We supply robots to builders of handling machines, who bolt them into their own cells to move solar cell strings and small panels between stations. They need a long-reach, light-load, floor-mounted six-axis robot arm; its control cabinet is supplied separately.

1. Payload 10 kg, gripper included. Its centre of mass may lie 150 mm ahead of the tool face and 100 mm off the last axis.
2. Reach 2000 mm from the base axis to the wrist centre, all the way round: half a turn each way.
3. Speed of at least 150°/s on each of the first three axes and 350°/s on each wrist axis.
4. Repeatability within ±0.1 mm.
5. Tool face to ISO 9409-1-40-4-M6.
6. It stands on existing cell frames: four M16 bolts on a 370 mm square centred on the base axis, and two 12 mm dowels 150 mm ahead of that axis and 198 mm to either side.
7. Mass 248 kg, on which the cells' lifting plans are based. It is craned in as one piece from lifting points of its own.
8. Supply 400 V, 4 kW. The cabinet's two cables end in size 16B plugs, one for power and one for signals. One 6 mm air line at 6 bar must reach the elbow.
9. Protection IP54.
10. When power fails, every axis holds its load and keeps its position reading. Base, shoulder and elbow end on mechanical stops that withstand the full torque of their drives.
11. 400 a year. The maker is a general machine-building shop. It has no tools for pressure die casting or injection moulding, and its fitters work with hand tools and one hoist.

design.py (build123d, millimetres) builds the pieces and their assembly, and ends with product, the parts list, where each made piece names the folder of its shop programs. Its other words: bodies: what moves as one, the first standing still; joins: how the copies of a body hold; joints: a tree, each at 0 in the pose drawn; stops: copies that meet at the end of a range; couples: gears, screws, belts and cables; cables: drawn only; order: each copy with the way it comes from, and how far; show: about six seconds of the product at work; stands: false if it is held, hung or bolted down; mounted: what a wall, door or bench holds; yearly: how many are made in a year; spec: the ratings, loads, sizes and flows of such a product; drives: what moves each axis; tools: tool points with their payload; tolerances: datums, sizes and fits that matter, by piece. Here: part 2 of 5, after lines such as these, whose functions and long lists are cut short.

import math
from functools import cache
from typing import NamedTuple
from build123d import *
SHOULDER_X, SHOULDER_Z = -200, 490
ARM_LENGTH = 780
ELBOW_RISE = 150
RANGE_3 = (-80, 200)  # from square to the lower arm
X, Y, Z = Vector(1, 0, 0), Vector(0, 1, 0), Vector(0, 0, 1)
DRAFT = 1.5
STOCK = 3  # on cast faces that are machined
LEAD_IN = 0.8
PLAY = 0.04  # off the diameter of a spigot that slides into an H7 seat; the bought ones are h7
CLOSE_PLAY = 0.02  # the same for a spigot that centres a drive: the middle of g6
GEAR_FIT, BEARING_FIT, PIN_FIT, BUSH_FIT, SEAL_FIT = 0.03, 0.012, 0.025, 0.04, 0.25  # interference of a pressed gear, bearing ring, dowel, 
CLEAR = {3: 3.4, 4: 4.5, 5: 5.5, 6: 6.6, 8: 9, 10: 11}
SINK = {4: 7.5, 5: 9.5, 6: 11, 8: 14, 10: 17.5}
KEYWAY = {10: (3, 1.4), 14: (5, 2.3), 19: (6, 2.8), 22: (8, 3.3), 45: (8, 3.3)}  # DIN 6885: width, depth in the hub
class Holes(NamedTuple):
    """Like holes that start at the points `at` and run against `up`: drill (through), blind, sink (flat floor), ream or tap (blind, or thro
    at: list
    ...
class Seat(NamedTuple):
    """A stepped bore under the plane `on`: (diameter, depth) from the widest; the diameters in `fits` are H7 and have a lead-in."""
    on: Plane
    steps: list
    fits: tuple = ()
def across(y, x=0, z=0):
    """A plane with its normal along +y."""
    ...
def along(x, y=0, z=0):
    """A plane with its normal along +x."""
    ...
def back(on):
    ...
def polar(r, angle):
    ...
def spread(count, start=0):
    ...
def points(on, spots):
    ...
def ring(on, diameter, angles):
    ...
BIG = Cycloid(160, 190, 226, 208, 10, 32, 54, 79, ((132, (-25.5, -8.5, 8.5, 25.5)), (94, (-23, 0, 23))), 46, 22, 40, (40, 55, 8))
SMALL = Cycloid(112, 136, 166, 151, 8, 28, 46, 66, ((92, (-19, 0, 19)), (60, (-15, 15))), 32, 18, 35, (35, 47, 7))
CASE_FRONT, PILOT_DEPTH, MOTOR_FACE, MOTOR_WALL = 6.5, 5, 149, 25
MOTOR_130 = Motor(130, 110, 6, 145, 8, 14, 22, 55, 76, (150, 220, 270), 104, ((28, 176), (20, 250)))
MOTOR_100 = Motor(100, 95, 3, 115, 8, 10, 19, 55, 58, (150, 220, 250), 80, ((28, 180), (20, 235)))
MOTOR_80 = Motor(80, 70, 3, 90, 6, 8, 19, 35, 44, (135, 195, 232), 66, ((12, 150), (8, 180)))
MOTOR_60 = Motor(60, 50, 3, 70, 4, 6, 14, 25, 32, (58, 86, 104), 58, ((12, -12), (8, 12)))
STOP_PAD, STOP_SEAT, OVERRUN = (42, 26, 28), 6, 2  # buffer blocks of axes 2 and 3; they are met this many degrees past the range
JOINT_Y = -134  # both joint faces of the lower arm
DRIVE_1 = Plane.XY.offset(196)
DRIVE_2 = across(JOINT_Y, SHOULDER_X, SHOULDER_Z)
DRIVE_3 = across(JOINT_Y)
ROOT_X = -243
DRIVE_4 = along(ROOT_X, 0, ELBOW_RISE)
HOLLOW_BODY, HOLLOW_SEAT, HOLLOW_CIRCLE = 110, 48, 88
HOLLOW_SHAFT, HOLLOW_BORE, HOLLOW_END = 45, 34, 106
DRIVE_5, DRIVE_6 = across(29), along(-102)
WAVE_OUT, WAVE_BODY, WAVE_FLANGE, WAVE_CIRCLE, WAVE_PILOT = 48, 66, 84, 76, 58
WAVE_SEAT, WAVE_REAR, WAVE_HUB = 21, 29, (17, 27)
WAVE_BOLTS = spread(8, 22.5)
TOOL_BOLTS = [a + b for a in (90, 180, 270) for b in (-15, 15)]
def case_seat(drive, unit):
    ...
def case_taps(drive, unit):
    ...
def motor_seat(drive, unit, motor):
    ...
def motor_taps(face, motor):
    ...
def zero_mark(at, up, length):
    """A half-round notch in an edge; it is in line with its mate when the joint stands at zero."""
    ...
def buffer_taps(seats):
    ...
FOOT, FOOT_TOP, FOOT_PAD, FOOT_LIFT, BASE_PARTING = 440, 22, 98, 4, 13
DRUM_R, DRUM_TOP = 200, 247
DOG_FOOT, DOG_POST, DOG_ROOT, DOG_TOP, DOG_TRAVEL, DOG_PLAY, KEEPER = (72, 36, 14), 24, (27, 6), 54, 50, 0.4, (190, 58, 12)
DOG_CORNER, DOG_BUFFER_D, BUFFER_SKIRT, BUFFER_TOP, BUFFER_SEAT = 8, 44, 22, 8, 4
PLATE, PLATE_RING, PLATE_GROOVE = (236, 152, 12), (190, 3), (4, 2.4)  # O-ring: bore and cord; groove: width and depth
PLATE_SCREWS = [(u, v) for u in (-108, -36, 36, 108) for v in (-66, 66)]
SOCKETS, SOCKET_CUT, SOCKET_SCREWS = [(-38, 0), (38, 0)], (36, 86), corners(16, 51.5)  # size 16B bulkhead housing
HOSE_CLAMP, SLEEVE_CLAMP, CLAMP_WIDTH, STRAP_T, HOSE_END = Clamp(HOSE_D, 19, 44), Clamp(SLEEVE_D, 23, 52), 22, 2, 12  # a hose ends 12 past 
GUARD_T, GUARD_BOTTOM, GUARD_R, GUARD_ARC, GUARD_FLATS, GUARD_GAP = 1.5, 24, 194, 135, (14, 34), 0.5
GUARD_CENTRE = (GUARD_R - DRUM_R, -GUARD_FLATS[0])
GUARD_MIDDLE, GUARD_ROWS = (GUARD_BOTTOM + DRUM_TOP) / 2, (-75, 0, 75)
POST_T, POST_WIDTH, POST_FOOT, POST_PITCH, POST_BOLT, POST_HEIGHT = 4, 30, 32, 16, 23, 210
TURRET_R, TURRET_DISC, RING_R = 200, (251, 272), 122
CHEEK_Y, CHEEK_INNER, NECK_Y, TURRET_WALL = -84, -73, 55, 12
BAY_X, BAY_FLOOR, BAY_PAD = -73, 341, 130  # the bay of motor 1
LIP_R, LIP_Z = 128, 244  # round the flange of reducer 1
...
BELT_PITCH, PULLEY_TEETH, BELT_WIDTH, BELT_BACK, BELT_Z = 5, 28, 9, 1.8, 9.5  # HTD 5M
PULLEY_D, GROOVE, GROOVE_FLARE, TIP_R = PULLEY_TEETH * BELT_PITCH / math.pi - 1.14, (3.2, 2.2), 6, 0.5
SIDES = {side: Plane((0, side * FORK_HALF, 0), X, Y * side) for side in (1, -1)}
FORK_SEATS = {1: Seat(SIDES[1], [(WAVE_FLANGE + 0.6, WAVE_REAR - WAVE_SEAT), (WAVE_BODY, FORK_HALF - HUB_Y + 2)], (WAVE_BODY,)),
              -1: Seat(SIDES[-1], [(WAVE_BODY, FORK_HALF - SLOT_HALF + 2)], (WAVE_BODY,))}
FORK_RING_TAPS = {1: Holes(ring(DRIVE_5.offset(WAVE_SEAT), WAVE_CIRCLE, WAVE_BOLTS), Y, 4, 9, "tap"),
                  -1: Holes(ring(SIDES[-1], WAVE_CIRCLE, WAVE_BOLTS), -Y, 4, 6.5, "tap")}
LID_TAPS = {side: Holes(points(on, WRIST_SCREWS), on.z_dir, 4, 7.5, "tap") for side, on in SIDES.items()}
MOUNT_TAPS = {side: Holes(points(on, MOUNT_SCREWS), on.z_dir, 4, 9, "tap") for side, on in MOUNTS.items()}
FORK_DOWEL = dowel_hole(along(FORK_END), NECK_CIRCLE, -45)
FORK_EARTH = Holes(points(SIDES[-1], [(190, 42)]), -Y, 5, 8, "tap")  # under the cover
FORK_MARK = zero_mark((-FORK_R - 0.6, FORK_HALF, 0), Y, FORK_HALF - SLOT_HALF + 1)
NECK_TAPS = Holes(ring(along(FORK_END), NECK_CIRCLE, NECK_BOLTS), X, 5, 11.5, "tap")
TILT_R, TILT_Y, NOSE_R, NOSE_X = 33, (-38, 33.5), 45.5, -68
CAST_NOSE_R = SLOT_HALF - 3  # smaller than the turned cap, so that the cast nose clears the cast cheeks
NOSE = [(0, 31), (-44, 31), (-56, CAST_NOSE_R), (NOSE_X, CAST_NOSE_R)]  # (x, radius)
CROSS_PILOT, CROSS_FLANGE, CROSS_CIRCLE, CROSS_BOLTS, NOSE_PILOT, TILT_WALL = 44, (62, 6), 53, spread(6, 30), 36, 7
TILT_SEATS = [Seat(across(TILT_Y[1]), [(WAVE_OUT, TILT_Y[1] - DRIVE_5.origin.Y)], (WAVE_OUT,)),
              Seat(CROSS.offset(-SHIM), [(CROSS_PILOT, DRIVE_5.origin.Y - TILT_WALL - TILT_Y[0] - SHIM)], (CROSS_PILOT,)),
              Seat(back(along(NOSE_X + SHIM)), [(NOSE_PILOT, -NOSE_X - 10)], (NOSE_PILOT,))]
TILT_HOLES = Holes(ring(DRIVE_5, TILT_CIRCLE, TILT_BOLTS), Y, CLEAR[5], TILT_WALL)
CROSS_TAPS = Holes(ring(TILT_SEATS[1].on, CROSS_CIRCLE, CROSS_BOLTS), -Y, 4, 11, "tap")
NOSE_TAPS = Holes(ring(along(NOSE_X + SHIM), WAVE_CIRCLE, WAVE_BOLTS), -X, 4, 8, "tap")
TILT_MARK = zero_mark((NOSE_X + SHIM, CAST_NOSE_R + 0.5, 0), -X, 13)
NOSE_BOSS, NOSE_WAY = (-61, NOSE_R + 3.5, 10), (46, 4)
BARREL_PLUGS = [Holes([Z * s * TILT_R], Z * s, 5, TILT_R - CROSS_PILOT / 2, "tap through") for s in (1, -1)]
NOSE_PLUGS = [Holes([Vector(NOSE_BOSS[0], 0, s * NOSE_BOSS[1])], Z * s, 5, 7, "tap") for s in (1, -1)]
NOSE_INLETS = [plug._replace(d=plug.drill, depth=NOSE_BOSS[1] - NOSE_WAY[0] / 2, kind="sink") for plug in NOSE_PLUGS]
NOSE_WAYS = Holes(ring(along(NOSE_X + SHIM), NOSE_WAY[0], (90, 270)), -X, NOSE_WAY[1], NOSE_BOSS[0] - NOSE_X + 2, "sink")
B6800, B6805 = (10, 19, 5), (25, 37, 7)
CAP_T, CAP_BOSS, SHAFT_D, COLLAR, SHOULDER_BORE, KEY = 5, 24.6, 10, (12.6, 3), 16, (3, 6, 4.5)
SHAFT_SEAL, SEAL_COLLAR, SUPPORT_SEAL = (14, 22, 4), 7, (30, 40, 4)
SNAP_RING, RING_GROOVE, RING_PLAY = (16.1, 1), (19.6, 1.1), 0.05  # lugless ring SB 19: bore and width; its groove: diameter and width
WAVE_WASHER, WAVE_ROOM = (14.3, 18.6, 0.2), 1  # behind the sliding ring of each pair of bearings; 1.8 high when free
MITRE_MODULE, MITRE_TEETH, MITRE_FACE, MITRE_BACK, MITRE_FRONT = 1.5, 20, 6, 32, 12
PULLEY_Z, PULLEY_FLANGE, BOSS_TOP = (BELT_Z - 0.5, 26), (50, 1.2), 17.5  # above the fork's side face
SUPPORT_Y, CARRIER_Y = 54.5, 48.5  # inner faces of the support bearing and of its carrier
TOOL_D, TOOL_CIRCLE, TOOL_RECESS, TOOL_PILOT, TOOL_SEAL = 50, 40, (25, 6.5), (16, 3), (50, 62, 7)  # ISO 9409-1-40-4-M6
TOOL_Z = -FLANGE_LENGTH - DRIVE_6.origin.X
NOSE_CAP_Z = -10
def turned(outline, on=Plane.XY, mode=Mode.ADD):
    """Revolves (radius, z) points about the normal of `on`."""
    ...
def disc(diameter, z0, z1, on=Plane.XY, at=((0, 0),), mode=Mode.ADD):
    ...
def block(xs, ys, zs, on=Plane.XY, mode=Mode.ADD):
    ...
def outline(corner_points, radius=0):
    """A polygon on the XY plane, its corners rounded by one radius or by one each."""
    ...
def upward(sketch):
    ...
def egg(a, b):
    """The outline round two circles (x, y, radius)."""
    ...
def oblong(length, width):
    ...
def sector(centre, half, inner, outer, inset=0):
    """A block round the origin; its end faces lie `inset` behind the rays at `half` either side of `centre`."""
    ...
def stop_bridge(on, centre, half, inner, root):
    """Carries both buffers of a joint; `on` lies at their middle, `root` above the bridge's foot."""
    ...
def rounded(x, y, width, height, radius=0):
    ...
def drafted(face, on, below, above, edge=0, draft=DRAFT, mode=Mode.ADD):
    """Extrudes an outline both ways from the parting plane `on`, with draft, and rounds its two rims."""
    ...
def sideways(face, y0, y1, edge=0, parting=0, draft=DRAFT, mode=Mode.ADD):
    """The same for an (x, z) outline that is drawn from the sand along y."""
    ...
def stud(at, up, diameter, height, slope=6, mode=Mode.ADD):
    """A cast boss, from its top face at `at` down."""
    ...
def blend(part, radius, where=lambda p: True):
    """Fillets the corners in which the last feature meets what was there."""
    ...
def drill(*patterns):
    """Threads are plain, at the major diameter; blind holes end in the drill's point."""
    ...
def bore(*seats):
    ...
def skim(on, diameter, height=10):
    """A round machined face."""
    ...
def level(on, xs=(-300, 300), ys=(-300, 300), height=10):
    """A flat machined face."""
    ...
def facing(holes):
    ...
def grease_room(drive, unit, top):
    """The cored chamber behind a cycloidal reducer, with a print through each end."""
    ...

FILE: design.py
# ================================================================ turret
@cache
def turret_blank():
    face_2 = JOINT_Y + MOTOR_FACE + STOCK
    on_ring = lambda a: Vector(SHOULDER_X, SHOULDER_Z) + Vector(polar(RING_R + 2, a))
    with BuildSketch() as side:
        with BuildLine():
            front, rear = on_ring(RING_ARC[1]), on_ring(RING_ARC[0])
            below = [front + Vector(polar(RING_RUNS[1], RING_ARC[1] + 90)), *NECK_FRONT], [*CHEEK_REAR, rear + Vector(polar(RING_RUNS[0], RING_ARC[0] - 90))]
            ThreePointArc(rear, on_ring(sum(RING_ARC) / 2), front)
            FilletPolyline(front, *below[0], radius=NECK_BLEND)
            Line(NECK_FRONT[-1], CHEEK_REAR[0])
            FilletPolyline(*below[1], rear, radius=20)
        make_face()
    with BuildPart() as cup:
        turned(CUP)
        sideways(outline([(-300, LIP_Z - 5), (300, LIP_Z - 5), (300, 352), (-300, 352)]), -130, 130, draft=1.1, mode=Mode.INTERSECT)
    with BuildPart() as blank:
        disc(2 * TURRET_R, *TURRET_DISC)
        sideways(outline([(-300, TURRET_DISC[0]), (300, TURRET_DISC[0]), (300, TURRET_DISC[1]), (-300, TURRET_DISC[1])]), -210, 210, draft=1.1, mode=Mode.INTERSECT)
        add(cup.part)
        with BuildPart(mode=Mode.ADD):
            sideways(upward(side.sketch), CHEEK_Y, NECK_Y, 5)
            sideways(outline(MOTOR_2_STEP), face_2, NECK_Y + 1, parting=NECK_Y + 1, draft=10, mode=Mode.SUBTRACT)
        blend(blank, 8, lambda p: p.Z < TURRET_DISC[1] + 1 and math.hypot(p.X, p.Y) > CUP[4][0] + 1)
        with BuildPart():
            sideways(outline(TAB, [0, 3, 3, 5, 5, 0]), -40, 40)
            extrude(Plane.XY.offset(LIP_Z - 5) * outline(mirrored(TAB_PLAN), [0, 0, 10, 0, 0, 10, 0, 0]), 40, mode=Mode.INTERSECT)
        sideways(outline(REAR_LUG, 2), -10, 10)
        sideways(rounded(sum(HARNESS_PAD) / 2, 270, HARNESS_PAD[1] - HARNESS_PAD[0], 26, 4), *HARNESS_Y)
        sideways(rounded(TURRET_EARTH.at[0].X, 270, EARTH_PAD[0], 26, 4), 0, EARTH_PAD[1])
        extrude(Plane((0, CHEEK_Y + 2, 0), X, -Y) * outline(BROW, 3), 16, taper=3)
        extrude(Plane((CHEEK_PAD[0], CHEEK_Y + 2, CHEEK_PAD[2]), X, -Y) * oblong(*PAD), CHEEK_Y + 2 - CHEEK_PAD[1], taper=6)
        stop_bridge(STOP_2, *BRIDGE_2, CHEEK_Y + 6 - STOP_2.origin.Y)
    return blank.part


@cache
def turret_cores():
    with BuildPart() as room_1:
        grease_room(DRIVE_1, BIG, 62)
    with BuildPart() as room_2:
        grease_room(DRIVE_2, BIG, 86)
    with BuildPart() as neck:
        with BuildPart():
            extrude(Plane((0, CHEEK_Y + TURRET_WALL, 0), X, -Y) * outline(NECK_ROOM, [5, 30, 3, 100, 100, 2, 10, 5, 3]), NECK_Y - CHEEK_Y + 16, dir=Y)
    with BuildPart() as bay:
        sideways(outline([(BAY_X, BAY_FLOOR), (125, BAY_FLOOR), (125, 380), (-30, 560), (BAY_X, 560)], [0, 5, 20, 5, 0]), CHEEK_INNER, 100, draft=1)
        block((BAY_X, 100), (CHEEK_INNER, 90), (BAY_FLOOR, 360))
        extrude(Plane.XY.offset(BAY_FLOOR) * rounded(0, 0, BAY_PAD, BAY_PAD, 26), DRIVE_1.origin.Z + MOTOR_FACE + STOCK - BAY_FLOOR, taper=5, mode=Mode.SUBTRACT)
        add(room_1.part, mode=Mode.SUBTRACT)
    return [room_1.part, room_2.part, neck.part, bay.part]


def make_turret():
    with BuildPart() as turret:
        add(turret_blank())
        add(turret_cores(), mode=Mode.SUBTRACT)
        skim(LIP_SEAT.on, 2 * LIP_R + 4)
        bore(LIP_SEAT)
        skim(back(DRIVE_2.offset(BIG.seat)), 2 * RING_R + 6)
        level(DRIVE_1.offset(MOTOR_FACE), (-66, 66), (-66, 66))
        skim(DRIVE_2.offset(MOTOR_FACE), 180)
        level(Plane.XY.offset(HARNESS_TOP), (HARNESS_PAD[0] - 1, 220), (-100, 100))
        for drive in (DRIVE_1, DRIVE_2):
            bore(case_seat(drive, BIG), motor_seat(drive, BIG, MOTOR_130))
            drill(case_taps(drive, BIG), motor_taps(drive.offset(MOTOR_FACE), MOTOR_130))
        bore(HARNESS_HOLE)
        level(SHOULDER_POINTER, (-50, 20), (-60, 60))
        drill(HARNESS_TAPS, TURRET_EARTH, *buffer_taps(BUFFER_2_SEATS), CHEEK_TAPS, TURRET_TOOLING, *TURRET_PLUGS, *TURRET_INLETS)
        for on in TURRET_CLAMPS:
            extrude(on * clamp_seat(), 6, mode=Mode.SUBTRACT)
        drill(EYE_SEATS, EYE_TAPS, TURRET_MARK, SHOULDER_POINTER_TAPS, HOSE_SINKS, HOSE_HOLES, RING_TAPS)
    return turret.part


def clamp_seat():
    return rounded(0, 0, HOSE_CLAMP.pitch + 13, CLAMP_WIDTH + 6, 6.5)


# ================================================================ lower arm
def arm_plan(inset=0):
    foot, head, waist = ARM_FOOT_R - inset, ARM_HEAD_R - inset, (ARM_WAIST[0] - inset, ARM_WAIST[1])
    lean = math.degrees(math.atan2(waist[1], waist[0]) - math.acos(foot / math.hypot(*waist)))
    with BuildSketch() as plan:
        with BuildLine():
            for s in (1, -1):
                FilletPolyline((s * polar(foot, lean)[0], polar(foot, lean)[1]), (s * waist[0], waist[1]), (s * head, ARM_LENGTH), radius=2000)
            ThreePointArc(polar(foot, lean), (0, -foot), polar(foot, 180 - lean))
            ThreePointArc((head, ARM_LENGTH), (0, ARM_LENGTH + head), (-head, ARM_LENGTH))
        make_face()
    return upward(plan.sketch)


def arm_profile(wall=0, mode=Mode.INTERSECT):
    """The arch of the arm, seen from the front."""
    outer = [(y + wall, z) for z, y in ARM_OUTER]
    inner = [(y - wall + STOCK * (not wall and y == ARM_INNER[0][1]), z) for z, y in ARM_INNER]
    radii = [0, 400, 300, 2000, 300, 400, 0] + [0, 200, 300, 300, 200, 0]
    extrude(Plane.YZ * outline(outer + inner[::-1], radii), 150, both=True, mode=mode)


def recess(ends, floor):
    """A teardrop in the outer face; the core that forms it runs on into its print."""
    shape = egg((0, ends[0][1], ends[0][0]), (0, ends[1][1], ends[1][0]))
    with BuildPart() as room:
        extrude(Plane((0, floor, 0), X, -Y) * shape, floor + 268, taper=1)
        fillet(room.edges().group_by(Axis.Y)[-1], 4)
    add(room.part)


@cache
def arm_blank():
    with BuildPart() as blank:
        sideways(arm_plan(), -250, -100, parting=ARM_PARTING)
        arm_profile()
        top, foot, end = RELIEF
        turned([(top, STOCK), (foot, 0), (end, 0), (end, STOCK)], ARM_SEATS[0].on, Mode.SUBTRACT)
        for way, radius in ((-1, ARM_EDGE), (1, 4)):
            faces = [f for f in blank.faces() if way * f.normal_at().Y > 0.7]
            rim = [e for f in faces for e in f.edges() if sum(e in g.edges() for g in faces) == 1]
            fillet(rim, radius)
        for z in ARM_PADS:
            extrude(Plane((0, ARM_PAD_Y + 9, z), X, -Y) * oblong(*PAD), 9, taper=6)
            blend(blank, 2)
        for on in CLAMPS:
            extrude(on.offset(-14) * rounded(0, 0, CLAMP_PLATE[0] + 4, 2 * CLAMP_EDGE + 4, 6), 16, taper=5)
        extrude(across(ARM_INNER[0][1] - 7) * sector(270, BAR_HALF, STOP_2_R - 1, STOP_2_R + STOP_PAD[0] + 4), BAR_Y - ARM_INNER[0][1] + 7, taper=DRAFT)
        stop_bridge(STOP_3, *BRIDGE_3, STOP_3.origin.Y - ARM_INNER[0][1] + 7)
        for seat, unit in zip(ARM_SEATS, (BIG, SMALL)):
            turned([(0, -9), (unit.body / 2 - 5, -9), (unit.body / 2 - 2, -6), (unit.body / 2 - 1, 6), (0, 6)], seat.on, Mode.SUBTRACT)
    return blank.part


@cache
def arm_cores():
    with BuildPart() as core:
        sideways(arm_plan(ARM_WALL), -250, -100, parting=ARM_PARTING)
        arm_profile(ARM_WALL)
        block((-150, 150), (-300, 0), ARM_ROOM, mode=Mode.INTERSECT)
        recess(FOOT_RECESS, FOOT_FLOOR)
        recess(HEAD_RECESS, HEAD_FLOOR)
        stud(Vector(0, HEAD_BOSS_Y, ARM_LENGTH), -Y, 2 * HEAD_BOSS, 22, 3, Mode.SUBTRACT)
        for on in THROATS:
            disc(THROAT_D, 0, THROAT_LENGTH, on)
        for z in ARM_PADS:
            turned([(0, -175), (ARM_WINDOW / 2 + 1, -175), (ARM_WINDOW / 2 - 1, -100), (0, -100)], across(0, 0, z))
    return [core.part]


def make_lower_arm():
    with BuildPart() as arm:
        add(arm_blank())
        add(arm_cores(), mode=Mode.SUBTRACT)
        for seat, radius in zip(ARM_SEATS, ARM_RIMS):
            skim(seat.on, 2 * radius)
        bore(*ARM_SEATS)
        level(ARM_GATE)
        for on in CLAMPS:
            level(on, (-40, 40), (-20, 20))
        drill(*ARM_SINKS, *ARM_BOLTS, *ARM_GREASE, CLAMP_TAPS, ARM_PAD_TAPS, *buffer_taps(BUFFER_3_SEATS), *ARM_DOWELS, ARM_MARK, ARM_GAUGE)
        drill(ARM_EARTH_SEAT, ARM_EARTH, *ARM_TOOLING, *ARM_TOOLING_SINKS)
    return arm.part


# ================================================================ elbow housing
def cover_outline():
    with BuildSketch() as sketch:
        add(egg((0, 0, BARREL_R), (GEAR_CENTRES, 0, LOBE_R)))
        add(rounded(0, -COVER_CUT - 20, 400, 40), mode=Mode.SUBTRACT)
    return upward(sketch.sketch)


def chamber_outline():
    return egg((0, 0, CHAMBER_R[0]), (GEAR_CENTRES, 0, CHAMBER_R[1]))


@cache
def elbow_blank():
    seat, face = JOINT_Y + SMALL.seat - STOCK, JOINT_Y + MOTOR_FACE + STOCK
    with BuildPart() as barrel:
        turned([(0, -8), (BARREL_R, -8), (BARREL_R, 84), (0, 84)], along(BARREL_X[0], 0, ELBOW_RISE))
        with BuildPart():
            extrude(COVER.offset(10) * egg((0, 0, BARREL_R - 0.5), (GEAR_CENTRES, 0, LOBE_R)), 70, dir=-X)
            sideways(outline([(-196, 60), (-130, 60), (-130, 240), (-196, 240)]), -130, 130, mode=Mode.INTERSECT)
        front, rear = BARREL_X[0] - STOCK - 1.5, BARREL_X[1] + STOCK + 2
        sideways(outline([(front, 60), (rear, 60), (rear, 240), (front, 240)]), -130, 130, draft=1.1, mode=Mode.INTERSECT)
    with BuildPart() as blank:
        turned([(0, seat), (ELBOW_R - 2, seat), (ELBOW_R + 0.5, 0), (ELBOW_R, face), (0, face)], across(0))
        with BuildPart():
            sideways(outline(ELBOW_NECK, [0, 90, 120, 0, 0, 0, 0, 40, 0, 0]), *ELBOW_NECK_Y, 4)
            sideways(outline(MOTOR_3_STEP), face, ELBOW_NECK_Y[1] + 1, parting=ELBOW_NECK_Y[1] + 1, draft=5, mode=Mode.SUBTRACT)
        add(barrel.part)
        sideways(outline(CHEST, 4), CHEST_Y, 0, 3)
        extrude(back(across(ELBOW_NECK_Y[0] + 4)) * sector(90 + sum(RANGE_3) / 2, LUG_HALF, ELBOW_R - 12, STOP_3_R + STOP_PAD[0], -1), ELBOW_NECK_Y[0] + 4 - seat, taper=DRAFT)
        for x in ELBOW_BOSSES:
            stud(Vector(x, 0, ELBOW_BOSS_Z + STOCK), Z, BOSS_D, 20, 10)
            blend(blank, 4)
        extrude(POINTER.offset(-12) * rounded(6, 0, 20, 46, 6), 12 + STOCK, taper=5)
        blend(blank, 3)
    return blank.part


@cache
def elbow_cores():
    with BuildPart() as room_3:
        grease_room(DRIVE_3, SMALL, 60)
    with BuildPart() as gears:
        r = HOLLOW_BODY / 2 - STOCK
        turned([(0, -6), (r - 6, -2), (r, 0), (r, HOLLOW_SEAT - STOCK), (35, HOLLOW_SEAT - STOCK), (35, GEAR_Z), (0, GEAR_Z)], DRIVE_4)
        extrude(along(CHAMBER_X, 0, ELBOW_RISE) * chamber_outline(), 70, dir=X)
        sideways(outline([(-260, 60), (-116, 60), (-116, 240), (-260, 240)]), -130, 130, draft=2, mode=Mode.INTERSECT)
    with BuildPart() as neck:
        extrude(Plane((0, ELBOW_NECK_Y[0] + ELBOW_WEB, 0), X, -Y) * outline(ELBOW_POCKET, [4, 20, 10, 4, 60]), 130, dir=Y)
    return [room_3.part, gears.part, neck.part]


def make_elbow_housing():
    with BuildPart() as elbow:
        add(elbow_blank())
        add(elbow_cores(), mode=Mode.SUBTRACT)
        level(back(DRIVE_3.offset(SMALL.seat)))
        skim(DRIVE_3.offset(MOTOR_FACE), 150)
        skim(HOLLOW_SEAT_BORE.on, 2 * BARREL_R + 10)
        level(CHAMBER_RIM, (-100, 150), (-COVER_CUT - 1, 100))
        level(Plane.XY.offset(ELBOW_BOSS_Z))
        level(POINTER, (-20, 30), (-30, 30))
        bore(case_seat(DRIVE_3, SMALL), motor_seat(DRIVE_3, SMALL, MOTOR_100), HOLLOW_SEAT_BORE)
        drill(case_taps(DRIVE_3, SMALL), motor_taps(DRIVE_3.offset(MOTOR_FACE), MOTOR_100), ELBOW_PLUG, ELBOW_INLET)
        drill(HOLLOW_SINKS, HOLLOW_HOLES, COVER_TAPS, COVER_PINS, ELBOW_BOSS_TAPS, POINTER_TAPS, ELBOW_GAUGE, ELBOW_DRAIN, ELBOW_DRAIN_WAY, ELBOW_TOOLING)
    return elbow.part


# ================================================================ forearm tube
@cache
def tube_blank():
    skin = [(r, x) for x, r in TUBE_OUTER]
    with BuildPart() as blank:
        with BuildSketch(Plane.XY):
            add(outline([(ROOT_X + 8, 0), (ROOT_X + 8, skin[0][0]), *TUBE_OUTER[1:-1], (TUBE_END - 8, skin[-1][0]), (TUBE_END - 8, 0)],
                        [0, 0, 20, 200, 0, 70, 8, 0, 0]))
        revolve(axis=Axis.X)
        sideways(outline([(TUBE_END - STOCK - 1, -90), (ROOT_X + STOCK + 1, -90), (ROOT_X + STOCK + 1, 90), (TUBE_END - STOCK - 1, 90)]), -80, 80, draft=1.1,
                 mode=Mode.INTERSECT)
        for p in TUBE_TAPS.at:
            stud(p + Z * STOCK, Z, BOSS_D, 19, 10)
            blend(blank, 4)
    return blank.part


@cache
def tube_cores():
    (x0, r0), (x1, r1) = TUBE_INNER[0], TUBE_INNER[-1]
    with BuildPart() as core:
        turned([(0, x0 + 40), (r0 - 12, x0 + 36), (r0, x0 + 30), *[(r, x) for x, r in TUBE_INNER[1:-1]], (r1, x1 - 30), (r1 - 12, x1 - 36), (0, x1 - 40)], along(0))
    return [core.part]


def root_pockets():
    """Planes on the floors of the four pockets that take the root screws; x runs along the tube."""
    return [Plane((0, *polar(POCKET_FLOOR, a)), X, (0, *polar(1, a))) for a in spread(4, 45)]


def root_pocket():
    head = ROOT_X - ROOT_FLANGE
    return rounded((head + POCKET_END) / 2, 0, head - POCKET_END, POCKET_WIDTH, 6.5)


def neck_pockets():
    """The floors of the four pockets that take the neck screws, three to each."""
    head, (floor, width, end) = TUBE_END + NECK_FLANGE, NECK_POCKET
    return [Plane((0, *polar(floor, a)), X, (0, *polar(1, a))) * rounded((head + end) / 2, 0, end - head, width, 6.5) for a in spread(4)]


def make_forearm_tube():
    with BuildPart() as tube:
        add(tube_blank())
        add(tube_cores(), mode=Mode.SUBTRACT)
        skim(ROOT_SEAT.on, 160)
        skim(NECK_SEAT.on, 120)
        bore(ROOT_SEAT, NECK_SEAT)
        for floor in neck_pockets():
            extrude(floor, 20, mode=Mode.SUBTRACT)
        for on in root_pockets():
            extrude(on * root_pocket(), 25, mode=Mode.SUBTRACT)
        for on in facing(TUBE_TAPS):
            skim(on, BOSS_D + 8)
        drill(ROOT_HOLES, NECK_HOLES, TUBE_TAPS, NECK_DOWEL, TUBE_MARK)
    return tube.part


# ================================================================ wrist
def wrist_outline(grow=0):
    (x0, _), (x1, z1) = FORK_TAIL
    r = FORK_R + grow
    with BuildSketch() as sketch:
        with BuildLine():
            FilletPolyline((0, -r), (x0, -r), (x1 + grow, -z1 - grow), (x1 + grow, z1 + grow), (x0, r), (0, r), radius=14 + grow)
            ThreePointArc((0, r), (-r, 0), (0, -r))
        make_face()
    return upward(sketch.sketch)


def mirrored(half):
    return half + [(x, -z) for x, z in half[::-1]]

@cache
def fork_blank():
    half = FORK_HALF + STOCK
    with BuildPart() as blank:
        sideways(wrist_outline(1.2), -half, half, draft=1.2)
        with BuildPart():
            turned([(0, 210), (FORK_NECK, 210), (FORK_NECK, FORK_END + 12), (0, FORK_END + 12)], along(0))
            sideways(outline([(200, -60), (FORK_END + FORK_SPIGOT + STOCK, -60), (FORK_END + FORK_SPIGOT + STOCK, 60), (200, 60)]), -60, 60, mode=Mode.INTERSECT)
        stud(Vector(238, 0, -63), -Z, 16, 14, 10)
        blend(blank, 3)
    return blank.part


@cache
def fork_cores():
    with BuildPart() as slot:
        sideways(outline(mirrored([(-80, 80), (SLOT_END[0][0] + 14, 80), *SLOT_END]), [20, 5, 0, 30, 30, 0, 5, 20]), -SLOT_HALF, SLOT_HALF, draft=1)
        stud(Vector(0, HUB_Y, 0), -Y, 2 * HUB_R, SLOT_HALF - HUB_Y + 1, 3, Mode.SUBTRACT)
        r = WAVE_BODY / 2 - STOCK
        turned([(0, -82), (r - 1, -82), (r, -FORK_HALF), (r, FORK_HALF), (r - 1, 82), (0, 82)], across(0))
    with BuildPart() as bay:
        extrude(Plane.XZ * outline(mirrored(BAY), 4), BAY_HALF, both=True)
        for side in (1, -1):
            extrude(Plane((0, side * 30, 0), X, -Y) * outline(mirrored(BAY_WINDOW), 4), FORK_HALF + STOCK - 30, dir=Y * side)
            extrude(Plane((0, side * (FORK_HALF + STOCK), 0), X, -Y) * outline(mirrored(BAY_WINDOW), 4), 20, dir=Y * side, taper=3)
        turned([(0, 220), (FORK_FLARE, 220), (FORK_FLARE, 233), (FORK_BORE / 2, 254), (FORK_BORE / 2, 288), (FORK_BORE / 2 - 8, 292), (0, 295)], along(0))
    return [slot.part, bay.part]


def make_wrist_fork():
    with BuildPart() as fork:
        add(fork_blank())
        add(fork_cores(), mode=Mode.SUBTRACT)
        r, tip = (NECK_PILOT - PLAY) / 2, FORK_END + FORK_SPIGOT
        turned([(60, FORK_END), (r, FORK_END), (r, tip - LEAD_IN), (r - LEAD_IN, tip), (0, tip), (0, tip + 10), (60, tip + 10)], along(0), Mode.SUBTRACT)
        for side in (1, -1):
            level(SIDES[side])
            bore(FORK_SEATS[side])
            drill(FORK_RING_TAPS[side], LID_TAPS[side], MOUNT_TAPS[side])
        drill(NECK_TAPS, FORK_DOWEL, FORK_EARTH, FORK_MARK)
    return fork.part


def lid_lugs(grow=0):
    """The outline of each screw's lug, which runs out into the wall."""
    outward = lambda u, v: (-1, 0) if not v else (0.7 * (u > FORK_TAIL[0][0]), math.copysign(1, v))
    return [egg((u, v, LID_LUG + grow), (u + 14 * du, v + 14 * dv, LID_LUG + grow + 4)) for u, v in WRIST_SCREWS for du, dv in [outward(u, v)]]


@cache
def lid_body(inset):
    """The cover's skin, or with an inset the room under it."""
    (x, drop), end, top = LID_SLOPE, FORK_TAIL[1][0], LID_DEPTH - inset
    with BuildPart() as body:
        extrude(Plane.XY.offset(-2) * wrist_outline(0.1 - inset), LID_DEPTH + 4, taper=2)
        roof = [(-70, -5), (end + 10, -5), (end + 10, top - drop * (end + 10 - x) / (end - x)), (x, top), (-70, top)]
        extrude(Plane.XZ * outline(roof, [0, 0, 0, 120, 0]), 70, both=True, mode=Mode.INTERSECT)
        faces = [f for f in body.faces() if f.normal_at().Z > 0.7]
        fillet([e for f in faces for e in f.edges() if sum(e in g.edges() for g in faces) == 1], LID_EDGE - inset)
        for lug in lid_lugs(3) if inset else ():
            drafted(lug, Plane.XY.offset(LID_DEPTH), -LID_DEPTH - 3, 0, draft=5, mode=Mode.SUBTRACT)
    return body.part


LID_HOLES = Holes(points(Plane.XY.offset(LID_SEAT), WRIST_SCREWS), Z, CLEAR[4], LID_SEAT)
LID_SINKS = Holes(points(Plane.XY.offset(LID_DEPTH), WRIST_SCREWS), Z, LID_SINK, LID_DEPTH - LID_SEAT, "sink")


def make_wrist_cover():
    with BuildPart() as cover:
        add(lid_body(0))
        add(lid_body(LID_WALL), mode=Mode.SUBTRACT)
        level(back(Plane.XY))
        drill(LID_SINKS, LID_HOLES)
    return cover.part


@cache
def tilt_blank():
    with BuildPart() as blank:
        with BuildPart():
            disc(2 * TILT_R, TILT_Y[0] - 8, TILT_Y[1] + 8, across(0))
        turned([(0, 0), *[(r, x) for x, r in NOSE[:-1]], (CAST_NOSE_R, NOSE_X - 8), (0, NOSE_X - 8)], along(0))
        plan = [(NOSE_X - STOCK, -60), (-40, -60), (-36, TILT_Y[0] - STOCK), (40, TILT_Y[0] - STOCK), (40, TILT_Y[1] + STOCK), (-36, TILT_Y[1] + STOCK),
                (-40, 60), (NOSE_X - STOCK, 60)]
        drafted(outline(plan), Plane.XY, -50, 50, draft=1.2, mode=Mode.INTERSECT)
        for plug in NOSE_PLUGS:
            stud(plug.at[0], plug.up, NOSE_BOSS[2], 7, 6)
    return blank.part


@cache
def tilt_cores():
    r, s = CROSS_PILOT / 2 - STOCK, NOSE_PILOT / 2 - STOCK
    with BuildPart() as core:
        turned([(0, TILT_Y[0] - 28), (r - 6, TILT_Y[0] - 26), (r, TILT_Y[0] - 22), (r, DRIVE_5.origin.Y - TILT_WALL - STOCK),
                (0, DRIVE_5.origin.Y - TILT_WALL - STOCK)], across(0))
        turned([(0, NOSE_X - 28), (s - 6, NOSE_X - 26), (s, NOSE_X - 22), (s, 0), (0, 0)], along(0))
    return [core.part]


def make_tilt_housing():
    with BuildPart() as housing:
        add(tilt_blank())
        add(tilt_cores(), mode=Mode.SUBTRACT)
        for seat, diameter in zip(TILT_SEATS, (2 * TILT_R + 4, 2 * TILT_R + 4, 2 * NOSE_R + 6)):
            skim(seat.on, diameter)
        bore(*TILT_SEATS)
        drill(TILT_HOLES, CROSS_TAPS, NOSE_TAPS, TILT_MARK, *BARREL_PLUGS, *NOSE_PLUGS, *NOSE_INLETS, NOSE_WAYS)
    return housing.part


# ================================================================ turned pieces: (radius, z) outlines, the rest drilled or milled
def broken(section, edge=0.5):
    """Chamfers the outer corners of a counter-clockwise (radius, z) outline; a third number gives a corner its own size."""
    out = []
    for a, b, c in zip(section[-1:] + section[:-1], section, section[1:] + section[:1]):
        p, size = Vector(b[:2]), b[2] if len(b) > 2 else edge
        before, after = (Vector(a[:2]) - p).normalized(), (Vector(c[:2]) - p).normalized()
        square = b[0] > 0 and size and after.cross(before).Z > 0.99
        out += [(round(q.X, 4), round(q.Y, 4)) for q in ((p + before * size, p + after * size) if square else (p,))]
    return out


def spigot(diameter):
    return (diameter - PLAY) / 2


def register(diameter):
    return (diameter - CLOSE_PLAY) / 2


def keyway(diameter, z0, z1):
    width, depth = KEYWAY[diameter]
    block((0, diameter / 2 + depth), (-width / 2, width / 2), (z0, z1), mode=Mode.SUBTRACT)


def set_screw_hole(size, z, hub, shaft):
    return Holes([Vector(0, hub / 2, z)], Y, size, (hub - shaft) / 2, "tap through")


# Of each pair of 6800 bearings the one next to the shaft's collar is pressed in between a shoulder and a snap ring, and takes the thrust both ways;
# the other slides in its seat against a wave washer.
# The 6805 slides in its carrier, since the reducer's bearing fixes axis 5. All are 2RS and greased for life.
R_PRESS, R_SLIDE, R_CARRIER = (B6800[1] - BEARING_FIT) / 2, (B6800[1] + BEARING_FIT) / 2, (B6805[1] + BEARING_FIT) / 2
R_SHOULDER, CAP_Z, CAP_SPIGOT = SHOULDER_BORE / 2, WAVE_REAR + CAP_T, WAVE_REAR - 1.5
CAP_START, CAP_END = WAVE_HUB[1] + SEAL_COLLAR, FORK_HALF + BOSS_TOP - DRIVE_5.origin.Y
CARTRIDGE_START, CARTRIDGE_END = WAVE_HUB[1] + COLLAR[1], -DRIVE_6.origin.X - MITRE_BACK
CROSS_MOUTH, CROSS_START, CROSS_END = MITRE_BACK + 0.5 + TILT_Y[0], MITRE_BACK + SEAL_COLLAR + TILT_Y[0], FORK_HALF + BOSS_TOP + TILT_Y[0]
SUPPORT_Z = SUPPORT_Y + TILT_Y[0]


def ring_groove(first):
    """Where the groove starts and ends, ahead of the bearing that starts at `first`."""
    start = first - RING_PLAY - SNAP_RING[1]
    return start, start + RING_GROOVE[1]


def bearing_bores(z0, first, z1, sealed=True):
    """The inside of a housing for two 6800 bearings, from its far end back."""
    top, bottom, seal, (start, end) = z1 - B6800[2] - WAVE_ROOM, first + B6800[2], SHAFT_SEAL[1] / 2, ring_groove(first)
    groove = [(R_PRESS, end, 0), (RING_GROOVE[0] / 2, end), (RING_GROOVE[0] / 2, start), (R_PRESS, start, 0)]
    mouth = [(R_PRESS, z0 + SHAFT_SEAL[2], 0.3), (seal, z0 + SHAFT_SEAL[2]), (seal, z0)] if sealed else [(R_PRESS, z0, 0.3)]
    return [(R_SLIDE, z1), (R_SLIDE, top), (R_SHOULDER, top, 0.3), (R_SHOULDER, bottom, 0.3), (R_PRESS, bottom), *groove, *mouth]


def wave_cap(flange, boss, first, end, sealed):
    return broken([(register(WAVE_PILOT), CAP_SPIGOT), (register(WAVE_PILOT), WAVE_REAR), (flange / 2, WAVE_REAR), (flange / 2, CAP_Z), (boss, CAP_Z), (boss, end),
                   *bearing_bores(CAP_SPIGOT, first, end, sealed)])


INPUT_CAP = wave_cap(WAVE_FLANGE - 1, CAP_BOSS / 2, CAP_START, CAP_END, True)
NOSE_CARTRIDGE = wave_cap(WAVE_FLANGE, register(NOSE_PILOT), CARTRIDGE_START, CARTRIDGE_END, False)
CAP_HOLES = Holes(ring(Plane.XY.offset(CAP_Z), WAVE_CIRCLE, WAVE_BOLTS), Z, CLEAR[4], CAP_T)
CAP_PLUGS = Holes(ring(Plane.XY.offset(CAP_Z), 57, (90, 270)), Z, 5, CAP_T, "tap through")  # grease inlet and outlet of reducer 5
CAP_GROOVE = (20, 30, 7)  # leads from under each plug to the wave generator
CARTRIDGE_WAYS = Holes(ring(Plane.XY.offset(CAP_Z), NOSE_WAY[0], (90, 270)), Z, NOSE_WAY[1], CAP_Z - CAP_SPIGOT)
R_SUPPORT, R_TRACK = (B6805[0] + BEARING_FIT) / 2, SUPPORT_SEAL[0] / 2
CROSS_CARTRIDGE = broken([(register(CROSS_PILOT), CROSS_MOUTH), (register(CROSS_PILOT), 0), (CROSS_FLANGE[0] / 2, 0), (CROSS_FLANGE[0] / 2, CROSS_FLANGE[1]),
                          (R_TRACK, CROSS_FLANGE[1]), (R_TRACK, SUPPORT_Z - 1.8), (14, SUPPORT_Z), (R_SUPPORT, SUPPORT_Z), (R_SUPPORT, SUPPORT_Z + B6805[2]),
                          (CAP_BOSS / 2, SUPPORT_Z + B6805[2] + 1), (CAP_BOSS / 2, CROSS_END), *bearing_bores(CROSS_MOUTH, CROSS_START, CROSS_END)])
CROSS_HOLES = Holes(ring(Plane.XY.offset(CROSS_FLANGE[1]), CROSS_CIRCLE, CROSS_BOLTS), Z, CLEAR[4], CROSS_FLANGE[1])
CARRIER_Z = CARRIER_Y - FORK_HALF
BEARING_CARRIER = broken([(SUPPORT_SEAL[1] / 2, CARRIER_Z), (register(WAVE_BODY), CARRIER_Z), (register(WAVE_BODY), 0), ((WAVE_FLANGE - 1) / 2, 0),
                          ((WAVE_FLANGE - 1) / 2, CAP_T), (R_CARRIER, CAP_T), (R_CARRIER, CARRIER_Z + SUPPORT_SEAL[2], 0.3),
                          (SUPPORT_SEAL[1] / 2, CARRIER_Z + SUPPORT_SEAL[2])])
CARRIER_HOLES = Holes(ring(Plane.XY.offset(CAP_T), WAVE_CIRCLE, WAVE_BOLTS), Z, CLEAR[4], CAP_T)
NOSE_SKIRT, NOSE_HEADS = CAP_Z - 0.3, 6
NOSE_CAP = broken([(TOOL_SEAL[1] / 2, NOSE_CAP_Z), (35, NOSE_CAP_Z), (43.5, 0), (43.5, 14), (NOSE_R, 16), (NOSE_R, NOSE_SKIRT),
                   (WAVE_FLANGE / 2 + 0.3, NOSE_SKIRT), (WAVE_FLANGE / 2 + 0.3, WAVE_SEAT),
                   (WAVE_BODY / 2, WAVE_SEAT), (WAVE_BODY / 2, 2), (27, 2), (27, NOSE_CAP_Z + TOOL_SEAL[2]), (TOOL_SEAL[1] / 2, NOSE_CAP_Z + TOOL_SEAL[2])])
NOSE_SINKS = Holes(ring(Plane.XY.offset(NOSE_CAP_Z), WAVE_CIRCLE, WAVE_BOLTS), -Z, SINK[4], NOSE_HEADS - NOSE_CAP_Z, "sink")
NOSE_HOLES = Holes(ring(Plane.XY.offset(NOSE_HEADS), WAVE_CIRCLE, WAVE_BOLTS), -Z, CLEAR[4], WAVE_SEAT - NOSE_HEADS)
TOOL_FLANGE = broken([(0, TOOL_Z + TOOL_RECESS[1]), (TOOL_RECESS[0] / 2, TOOL_Z + TOOL_RECESS[1]), (TOOL_RECESS[0] / 2, TOOL_Z), (TOOL_D / 2, TOOL_Z),
                      (TOOL_D / 2, 0),
                      (register(TOOL_PILOT[0]), 0), (register(TOOL_PILOT[0]), TOOL_PILOT[1] - 0.5), (0, TOOL_PILOT[1] - 0.5)])
TOOL_FACE, TOOL_GRIP = Plane.XY.offset(TOOL_Z), 13
TOOL_TAPS = Holes(ring(TOOL_FACE, TOOL_CIRCLE, spread(4, 45)), -Z, 6, 10, "tap")
TOOL_PIN = Holes(ring(TOOL_FACE, TOOL_CIRCLE, [0]), -Z, 6, 7, "ream")
TOOL_SINKS = Holes(ring(TOOL_FACE, TOOL_CIRCLE, TOOL_BOLTS), -Z, SINK[4], -TOOL_Z - TOOL_GRIP, "sink")
TOOL_HOLES = Holes(ring(Plane.XY.offset(-TOOL_GRIP), TOOL_CIRCLE, TOOL_BOLTS), -Z, CLEAR[4], TOOL_GRIP)
TOOL_MARK, NOSE_MARK = zero_mark((-TOOL_D / 2 - 0.9, 0, TOOL_Z), -Z, 11), zero_mark((-35, 0, NOSE_CAP_Z), -Z, 2)
TUBE_Z, TUBE_BOLTS = MOTOR_4.origin.X - ROOT_X, spread(3, 60)
GUARD_TUBE = broken([(TUBE_BORE / 2, -8, 1.2), (TUBE_D / 2 - 0.05, -8), (TUBE_D / 2 - 0.05, TUBE_Z), (TUBE_FLANGE[0] / 2, TUBE_Z),
                     (TUBE_FLANGE[0] / 2, TUBE_Z + TUBE_FLANGE[1]), (TUBE_BORE / 2, TUBE_Z + TUBE_FLANGE[1], 2)])
GUARD_TUBE_HOLES = Holes(ring(Plane.XY.offset(TUBE_Z + TUBE_FLANGE[1]), TUBE_CIRCLE, TUBE_BOLTS), Z, CLEAR[4], TUBE_FLANGE[1])
SPACERS = {name: end - start - 2 * B6800[2] for name, start, end in (("Bend spacer", CAP_START, CAP_END), ("Cross spacer", CROSS_START, CROSS_END),
                                                                     ("Twist spacer", CARTRIDGE_START, CARTRIDGE_END))}
SPACER_BORE = SHAFT_D + 0.1


def turned_piece(section, *holes):
    with BuildPart() as piece:
        turned(section)
        drill(*holes)
    return piece.part


def cap_grooves():
    start, end, width = CAP_GROOVE
    return [egg((0, s * start, width / 2), (0, s * end, width / 2)) for s in (1, -1)]


def make_input_cap():
    with BuildPart() as cap:
        turned(INPUT_CAP)
        for groove in cap_grooves():
            extrude(groove, WAVE_REAR, mode=Mode.SUBTRACT)
        drill(CAP_HOLES, CAP_PLUGS)
    return cap.part


def make_nose_cartridge():
    return turned_piece(NOSE_CARTRIDGE, CAP_HOLES, CARTRIDGE_WAYS)


def make_cross_cartridge():
    return turned_piece(CROSS_CARTRIDGE, CROSS_HOLES)


def make_bearing_carrier():
    return turned_piece(BEARING_CARRIER, CARRIER_HOLES)


def make_nose_cap():
    return turned_piece(NOSE_CAP, NOSE_SINKS, NOSE_HOLES, NOSE_MARK)


def make_tool_flange():
    return turned_piece(TOOL_FLANGE, TOOL_TAPS, TOOL_PIN, TOOL_SINKS, TOOL_HOLES, TOOL_MARK)


def make_guard_tube():
    return turned_piece(GUARD_TUBE, GUARD_TUBE_HOLES)


def spacer_section(name):
    """It lies between the inner rings, so that the end screws don't load the balls."""
    return [(SPACER_BORE / 2, 0), (COLLAR[0] / 2, 0), (COLLAR[0] / 2, SPACERS[name]), (SPACER_BORE / 2, SPACERS[name])]


def make_bend_spacer():
    return turned_piece(spacer_section("Bend spacer"))


def make_cross_spacer():
    return turned_piece(spacer_section("Cross spacer"))


def make_twist_spacer():
    return turned_piece(spacer_section("Twist spacer"))


# Wrist shafts: z = 0 is the collar's inner face; each ends just short of its hub, so that the end screw clamps it
SHAFT_SHORT, SHAFT_TAP = 0.3, 8
SHAFT_5 = (WAVE_HUB[0] - WAVE_HUB[1], FORK_HALF + PULLEY_Z[1] - DRIVE_5.origin.Y - WAVE_HUB[1])
SHAFT_6 = (WAVE_HUB[0] - WAVE_HUB[1], -DRIVE_6.origin.X - MITRE_FRONT - WAVE_HUB[1])
SHAFT_CROSS = (MITRE_FRONT - MITRE_BACK, FORK_HALF + PULLEY_Z[1] - MITRE_BACK)
KEY_FLOOR = SHAFT_D / 2 - 1.8


def shaft_section(ends):
    """The two shafts that come out into the belt rooms have a longer collar, on which their lip seal runs."""
    z0, z1, r, R, track = ends[0] + SHAFT_SHORT, ends[1] - SHAFT_SHORT, SHAFT_D / 2, COLLAR[0] / 2, SHAFT_SEAL[0] / 2
    collar = [(R, 0, 0.2), (R, COLLAR[1], 0.2), (r, COLLAR[1])] if ends is SHAFT_6 else [(track, 0), (track, SEAL_COLLAR - 1.3), (R, SEAL_COLLAR), (r, SEAL_COLLAR)]
    return broken([(0, z0), (r, z0), (r, 0), *collar, (r, z1), (0, z1)])


def shaft_taps(ends):
    return [Holes([Vector(0, 0, z - way * SHAFT_SHORT)], Z * way, 4, SHAFT_TAP, "tap") for z, way in zip(ends, (-1, 1))]


def key_seats(ends):
    return [Plane((KEY_FLOOR, 0, z), Z, X) for z in (ends[0] + KEY[2], ends[1] - KEY[2])]


def key_outline():
    return oblong(KEY[1], KEY[0])


def wrist_shaft(ends):
    with BuildPart() as shaft:
        turned(shaft_section(ends))
        drill(*shaft_taps(ends))
        for on in key_seats(ends):
            extrude(on * key_outline(), KEY[0], mode=Mode.SUBTRACT)
    return shaft.part


def make_shaft_5():
    return wrist_shaft(SHAFT_5)


def make_shaft_6():
    return wrist_shaft(SHAFT_6)


def make_cross_shaft():
    return wrist_shaft(SHAFT_CROSS)


# Pulleys: one flange each, on opposite sides, so that the belt slips on; the driven one is a bell, which brings the belt over its bearing
PULLEY_HUB, PULLEY_R, RIM_R, BELL_R = 28, round(PULLEY_D / 2, 2), PULLEY_FLANGE[0] / 2, CAP_BOSS / 2 + 1.2
TEETH_Z = (PULLEY_Z[0], PULLEY_Z[0] + BELT_WIDTH + 1)
MOTOR_HUB_Z = MOTOR_60.spigot + 1
MOTOR_PULLEY = broken([(MOTOR_60.shaft / 2, MOTOR_HUB_Z), (PULLEY_HUB / 2, MOTOR_HUB_Z), (PULLEY_HUB / 2, TEETH_Z[0] - PULLEY_FLANGE[1]),
                       (RIM_R, TEETH_Z[0] - PULLEY_FLANGE[1]), (RIM_R, TEETH_Z[0]), (PULLEY_R, TEETH_Z[0]), (PULLEY_R, TEETH_Z[1]), (PULLEY_HUB / 2, TEETH_Z[1]),
                       (PULLEY_HUB / 2, PULLEY_Z[1]), (MOTOR_60.shaft / 2, PULLEY_Z[1])], 0.3)
DRIVEN_PULLEY = broken([(SHAFT_D / 2, BOSS_TOP), (COLLAR[0] / 2, BOSS_TOP, 0), (COLLAR[0] / 2, BOSS_TOP + 1), (BELL_R, BOSS_TOP + 1), (BELL_R, TEETH_Z[0]),
                        (PULLEY_R, TEETH_Z[0]), (PULLEY_R, TEETH_Z[1]), (RIM_R, TEETH_Z[1]), (RIM_R, TEETH_Z[1] + PULLEY_FLANGE[1]),
                        (PULLEY_R - 4, TEETH_Z[1] + PULLEY_FLANGE[1]), (PULLEY_R - 4, PULLEY_Z[1]), (SHAFT_D / 2, PULLEY_Z[1])], 0.3)
PULLEY_SET_SCREW = set_screw_hole(4, 22.2, PULLEY_HUB, MOTOR_60.shaft)


def groove_flank():
    """One side of an HTD 5M groove on +x: the root's centre, the flank's two ends, the tip's centre, and where the tip runs into the rim."""
    root, out, side = Vector(PULLEY_R - GROOVE[1] + GROOVE[0] / 2, 0), Vector(polar(1, GROOVE_FLARE)), Vector(polar(1, GROOVE_FLARE + 90))
    start = root + side * (GROOVE[0] / 2 + TIP_R)
    tip = start + out * (math.sqrt((PULLEY_R - TIP_R) ** 2 - start.dot(side) ** 2) - start.dot(out))
    return root, root + side * GROOVE[0] / 2, tip - side * TIP_R, tip, tip.normalized() * PULLEY_R


def pulley(section, shaft, *holes):
    root, low, high, _, rim = groove_flank()
    over = lambda p: Vector(p.X, -p.Y)
    with BuildSketch() as groove:
        with BuildLine():
            ThreePointArc(over(low), root - X * GROOVE[0] / 2, low)
            for flip, turn in ((Vector, 1), (over, -1)):
                Line(flip(low), flip(high))
                RadiusArc(flip(high), flip(rim), -turn * TIP_R)
            Polyline(rim, rim + X, over(rim) + X, over(rim))
        make_face()
    with BuildPart() as wheel:
        turned(section)
        with BuildSketch(Plane.XY.offset(TEETH_Z[0])) as teeth:
            with PolarLocations(0, PULLEY_TEETH):
                add(upward(groove.sketch))
        extrude(teeth.sketch, TEETH_Z[1] - TEETH_Z[0], mode=Mode.SUBTRACT)
        keyway(shaft, 0, PULLEY_Z[1])
        drill(*holes)
    return wheel.part


def make_motor_pulley():
    return pulley(MOTOR_PULLEY, MOTOR_60.shaft, PULLEY_SET_SCREW)


def make_driven_pulley():
    return pulley(DRIVEN_PULLEY, SHAFT_D)


# Spur pair of axis 4: stock gears with ground teeth, bored and keywayed by their maker; they dip in oil
PINION_Z, PINION_HUB = (GEAR_Z - 1, GEAR_Z + GEAR_WIDTH + 1, TUBE_Z - MOTOR_80.spigot - 1), 31
PINION_SET_SCREW = set_screw_hole(5, 102, PINION_HUB, MOTOR_80.shaft)


def gear_section():
    r, hole = MODULE * (GEAR_TEETH + 2) / 2, HOLLOW_SHAFT / 2
    return broken([(hole, GEAR_Z, 0.8), (r, GEAR_Z), (r, GEAR_Z + GEAR_WIDTH), (hole, GEAR_Z + GEAR_WIDTH, 0.8)])


def pinion_section():
    r, hole, (z0, z1, z2) = MODULE * (PINION_TEETH + 2) / 2, MOTOR_80.shaft / 2, PINION_Z
    return broken([(hole, z0, 0.8), (r, z0), (r, z1), (PINION_HUB / 2, z1), (PINION_HUB / 2, z2), (hole, z2, 0.8)])


def flank(module, teeth, radius):
    """Half the angle of a 20 degree involute tooth at this radius."""
    pitch, involute = module * teeth / 2, lambda a: math.tan(a) - a
    base = pitch * math.cos(math.radians(20))
    return math.degrees((math.pi * module / 2 - BACKLASH) / 2 / pitch + involute(math.radians(20)) - involute(math.acos(min(base / radius, 1))))


def tooth_gaps(teeth, z0, z1):
    pitch, half = MODULE * teeth / 2, 180 / teeth
    radii = (pitch - 1.25 * MODULE, pitch, pitch + 1.1 * MODULE)
    sides = [[polar(r, s * (half - flank(MODULE, teeth, r))) for r in radii] for s in (-1, 1)]
    with BuildSketch() as gap:
        with BuildLine():
            for side in sides:
                ThreePointArc(*side)
            Line(sides[0][0], sides[1][0])
            Line(sides[0][2], sides[1][2])
        make_face()
    with BuildSketch(Plane.XY.offset(z0)) as gaps:
        with PolarLocations(0, teeth, half):
            add(upward(gap.sketch))
    extrude(gaps.sketch, z1 - z0, mode=Mode.SUBTRACT)


def make_gear_4():
    with BuildPart() as gear:
        turned(gear_section())
        tooth_gaps(GEAR_TEETH, GEAR_Z, GEAR_Z + GEAR_WIDTH)
        keyway(HOLLOW_SHAFT, GEAR_Z, GEAR_Z + GEAR_WIDTH)
    return gear.part


def make_pinion_4():
    with BuildPart() as pinion:
        turned(pinion_section())
        tooth_gaps(PINION_TEETH, *PINION_Z[:2])
        keyway(MOTOR_80.shaft, PINION_Z[0], PINION_Z[2])
        drill(PINION_SET_SCREW)
    return pinion.part


# ================================================================ milled pieces
DOG_TAP = Holes([Vector(0, 0, DOG_TOP)], Z, 6, 14, "tap")


def dog_foot():
    return rounded(0, 0, *DOG_FOOT[:2], DOG_CORNER)


def dog_section(radius):
    (root, rise), top = DOG_ROOT, DOG_FOOT[2]
    return [(0, 0), (radius, 0), (radius, top), (root / 2, top), (DOG_POST / 2, top + rise), (DOG_POST / 2, DOG_TOP - 1), (DOG_POST / 2 - 1, DOG_TOP), (0, DOG_TOP)]


def make_stop_dog():
    with BuildPart() as dog:
        turned(dog_section(DOG_FOOT[0]))
        extrude(dog_foot(), DOG_TOP, mode=Mode.INTERSECT)
        drill(DOG_TAP)
    return dog.part


# Gear cover; z = 0 lies on its gasket
COVER_TOP, COVER_RELIEF, COVER_SINK = Plane.XY.offset(COVER_T), (49, 9.5), 5.5
COVER_SEATS = [Seat(back(Plane.XY), [(SEAL_4[1], SEAL_4[2]), COVER_RELIEF, (TUBE_D, COVER_T + 1)], (SEAL_4[1],)),
               Seat(Plane((GEAR_CENTRES, 0, COVER_T)), [(MOTOR_80.pilot, COVER_T + 1)], (MOTOR_80.pilot,))]
COVER_SINKS = Holes(points(COVER_TOP, COVER_SCREWS), Z, SINK[5], COVER_SINK, "sink")
COVER_HOLES = Holes(points(COVER_TOP, COVER_SCREWS), Z, CLEAR[5], COVER_T)
COVER_REAMED = Holes(points(COVER_TOP, COVER_DOWELS), Z, 5, COVER_T, "ream through")
COVER_MOTOR_TAPS = Holes(ring(COVER_SEATS[1].on, MOTOR_80.circle, spread(4, 45)), Z, MOTOR_80.bolt, 9.5, "tap")
COVER_SHELF_TAPS = Holes(points(COVER_TOP, SHELF_SCREWS), Z, 5, 9.5, "tap")
COVER_TUBE_TAPS = Holes(ring(COVER_TOP, TUBE_CIRCLE, TUBE_BOLTS), Z, 4, COVER_T - COVER_RELIEF[1], "tap through")
COVER_PLUG = Holes(points(COVER_TOP, [(4, 41)]), Z, 8, COVER_T, "tap through")  # oil goes in here
COVER_EARTH = Holes(points(COVER_TOP, [(24, 50), (-20, 36)]), Z, 5, 8, "tap")  # one wire comes from the base, one goes on to the wrist
AIR_ANGLE = 105  # the user's air comes in from behind and leaves by the rim
COVER_AIR_IN = Holes(ring(COVER_TOP, 127, [AIR_ANGLE]), Z, 5, 7, "tap")
COVER_AIR_OUT = Holes(ring(Plane.XY.offset(COVER_T / 2), 2 * BARREL_R, [AIR_ANGLE]), Vector(polar(1, AIR_ANGLE)), 5, 6.5, "tap")
MOTOR_RING, MOTOR_GROOVE = (74, 2), (2.5, 1.55)  # under the flange of motor 4


def make_gear_cover():
    r, (width, depth) = sum(MOTOR_RING) / 2, MOTOR_GROOVE
    with BuildPart() as cover:
        extrude(cover_outline(), COVER_T)
        bore(*COVER_SEATS)
        turned([(r - width / 2, 0), (r - width / 2, -depth), (r + width / 2, -depth), (r + width / 2, 0)], COVER_SEATS[1].on, Mode.SUBTRACT)
        drill(COVER_SINKS, COVER_HOLES, COVER_REAMED, COVER_MOTOR_TAPS, COVER_SHELF_TAPS, COVER_TUBE_TAPS, COVER_PLUG, COVER_EARTH, COVER_AIR_IN, COVER_AIR_OUT)
    return cover.part


# ================================================================ sheet pieces
def pierced(shape, *cuts):
    """A flat outline less its cut-outs: faces, or (diameter, centres)."""
    with BuildSketch() as flat:
        add(shape)
        for cut in cuts:
            if isinstance(cut, tuple):
                with Locations(*cut[1]):
                    Circle(cut[0] / 2, mode=Mode.SUBTRACT)
            else:
                add(cut, mode=Mode.SUBTRACT)
    return upward(flat.sketch)


def plate(flat, thickness, *holes):
    with BuildPart() as piece:
        extrude(flat, thickness)
        drill(*holes)
    return piece.part


def angle(length, height, width, t):
    """An L bent at a radius of one thickness: foot on z = 0 toward -x, upright against x = 0."""
    section = outline([(-length, 0), (0, 0), (0, height), (-t, height), (-t, t), (-length, t)], [0, 2 * t, 0, 0, t, 0])
    extrude(Plane.XZ * section, width / 2, both=True)


def shifted(centre, spots):
    return [(centre[0] + u, centre[1] + v) for u, v in spots]


def guard_point(turn, run, inset=0):
    """A point `run` past the place where the guard has turned by `turn` from its front end."""
    u, v = polar(GUARD_R - inset, 180 + turn)
    du, dv = polar(run, 270 + turn)
    return GUARD_CENTRE[0] + u + du, GUARD_CENTRE[1] + v + dv


GUARD_RUNS = (POST_PITCH / 2 - GUARD_FLATS[0], (GUARD_FLATS[1] + POST_PITCH) / 2)
GUARD_HOLES = [Holes([Vector(*guard_point(turn, run), z) for z in GUARD_ROWS], Vector(polar(1, 180 + turn)), CLEAR[4] + 0.5, GUARD_T)
               for turn, run in zip((0, GUARD_ARC), GUARD_RUNS)]


def make_drum_guard():
    with BuildPart() as guard:
        with BuildSketch():
            with BuildLine():
                ends = [[guard_point(0, GUARD_GAP - GUARD_FLATS[0], t), guard_point(GUARD_ARC, GUARD_FLATS[1], t)] for t in (0, GUARD_T)]
                for t, (front, rear) in zip((0, GUARD_T), ends):
                    Line(front, guard_point(0, 0, t))
                    ThreePointArc(*[guard_point(k * GUARD_ARC / 2, 0, t) for k in range(3)])
                    Line(guard_point(GUARD_ARC, 0, t), rear)
                for a, b in zip(*ends):
                    Line(a, b)
            make_face()
        extrude(amount=(DRUM_TOP - GUARD_BOTTOM) / 2, both=True)
        drill(*GUARD_HOLES)
    return guard.part


POST_THREADS = Holes([Vector(0, s * POST_PITCH / 2, GUARD_MIDDLE + z - FOOT_TOP) for z in GUARD_ROWS for s in (-1, 1)], X, 4, POST_T, "tap through")
POST_HOLES = Holes([Vector(-POST_BOLT, s * POST_PITCH / 2, POST_T) for s in (-1, 1)], Z, CLEAR[5] + 0.5, POST_T)


def make_guard_post():
    with BuildPart() as post:
        angle(POST_FOOT, POST_HEIGHT, POST_WIDTH, POST_T)
        drill(POST_THREADS, POST_HOLES)
    return post.part


BRACKET = Pos(BRACKET_X[0], sum(BRACKET_Y) / 2, HARNESS_TOP) * Rot(0, 0, 180)
BRACKET_SIZE = (BRACKET_X[1] - BRACKET_X[0], BRACKET_HEIGHT, BRACKET_Y[1] - BRACKET_Y[0])
BRACKET_HOLES = [Holes([(BRACKET.inverse() * Pos(p + Z * BRACKET_T)).position for p in at], Z, d, BRACKET_T)
                 for at, d in ((HARNESS_TAPS.at, CLEAR[5] + 0.5), ([HARNESS_HOLE.on.origin], HARNESS_HOLE.steps[0][0] + 2))]
BRACKET_TIES = Holes([Vector(0, y, 32) for y in (-48, -32, -8, 8, 32, 48)], X, 5, BRACKET_T)  # for cable ties


def make_harness_bracket():
    with BuildPart() as bracket:
        angle(*BRACKET_SIZE, BRACKET_T)
        drill(*BRACKET_HOLES, BRACKET_TIES)
    return bracket.part


def on_shelf(spots):
    return [(SHELF_PLACE.inverse() * Pos(p)).position for p in spots]


SHELF_HOLES = Holes(on_shelf(points(COVER.offset(COVER_T), SHELF_SCREWS)), X, CLEAR[5], SHELF_T)

SHELF_THREADS = Holes(on_shelf(points(ELBOW_SADDLE, SLEEVE_CLAMP.screws)), -Z, 5, SHELF_T, "tap through")


def make_elbow_bracket():
    with BuildPart() as bracket:
        angle(*SHELF, SHELF_T)
        drill(SHELF_HOLES, SHELF_THREADS)
    return bracket.part


PLATE_FACE = Plane.XY.offset(PLATE[2])  # every tapped hole is blind, so that none passes the seal
PLATE_HOLES = Holes(points(PLATE_FACE, PLATE_SCREWS), Z, CLEAR[5], PLATE[2])
SOCKET_TAPS = Holes(points(PLATE_FACE, [p for at in SOCKETS for p in shifted(at, SOCKET_SCREWS)]), Z, 4, 7.5, "tap")
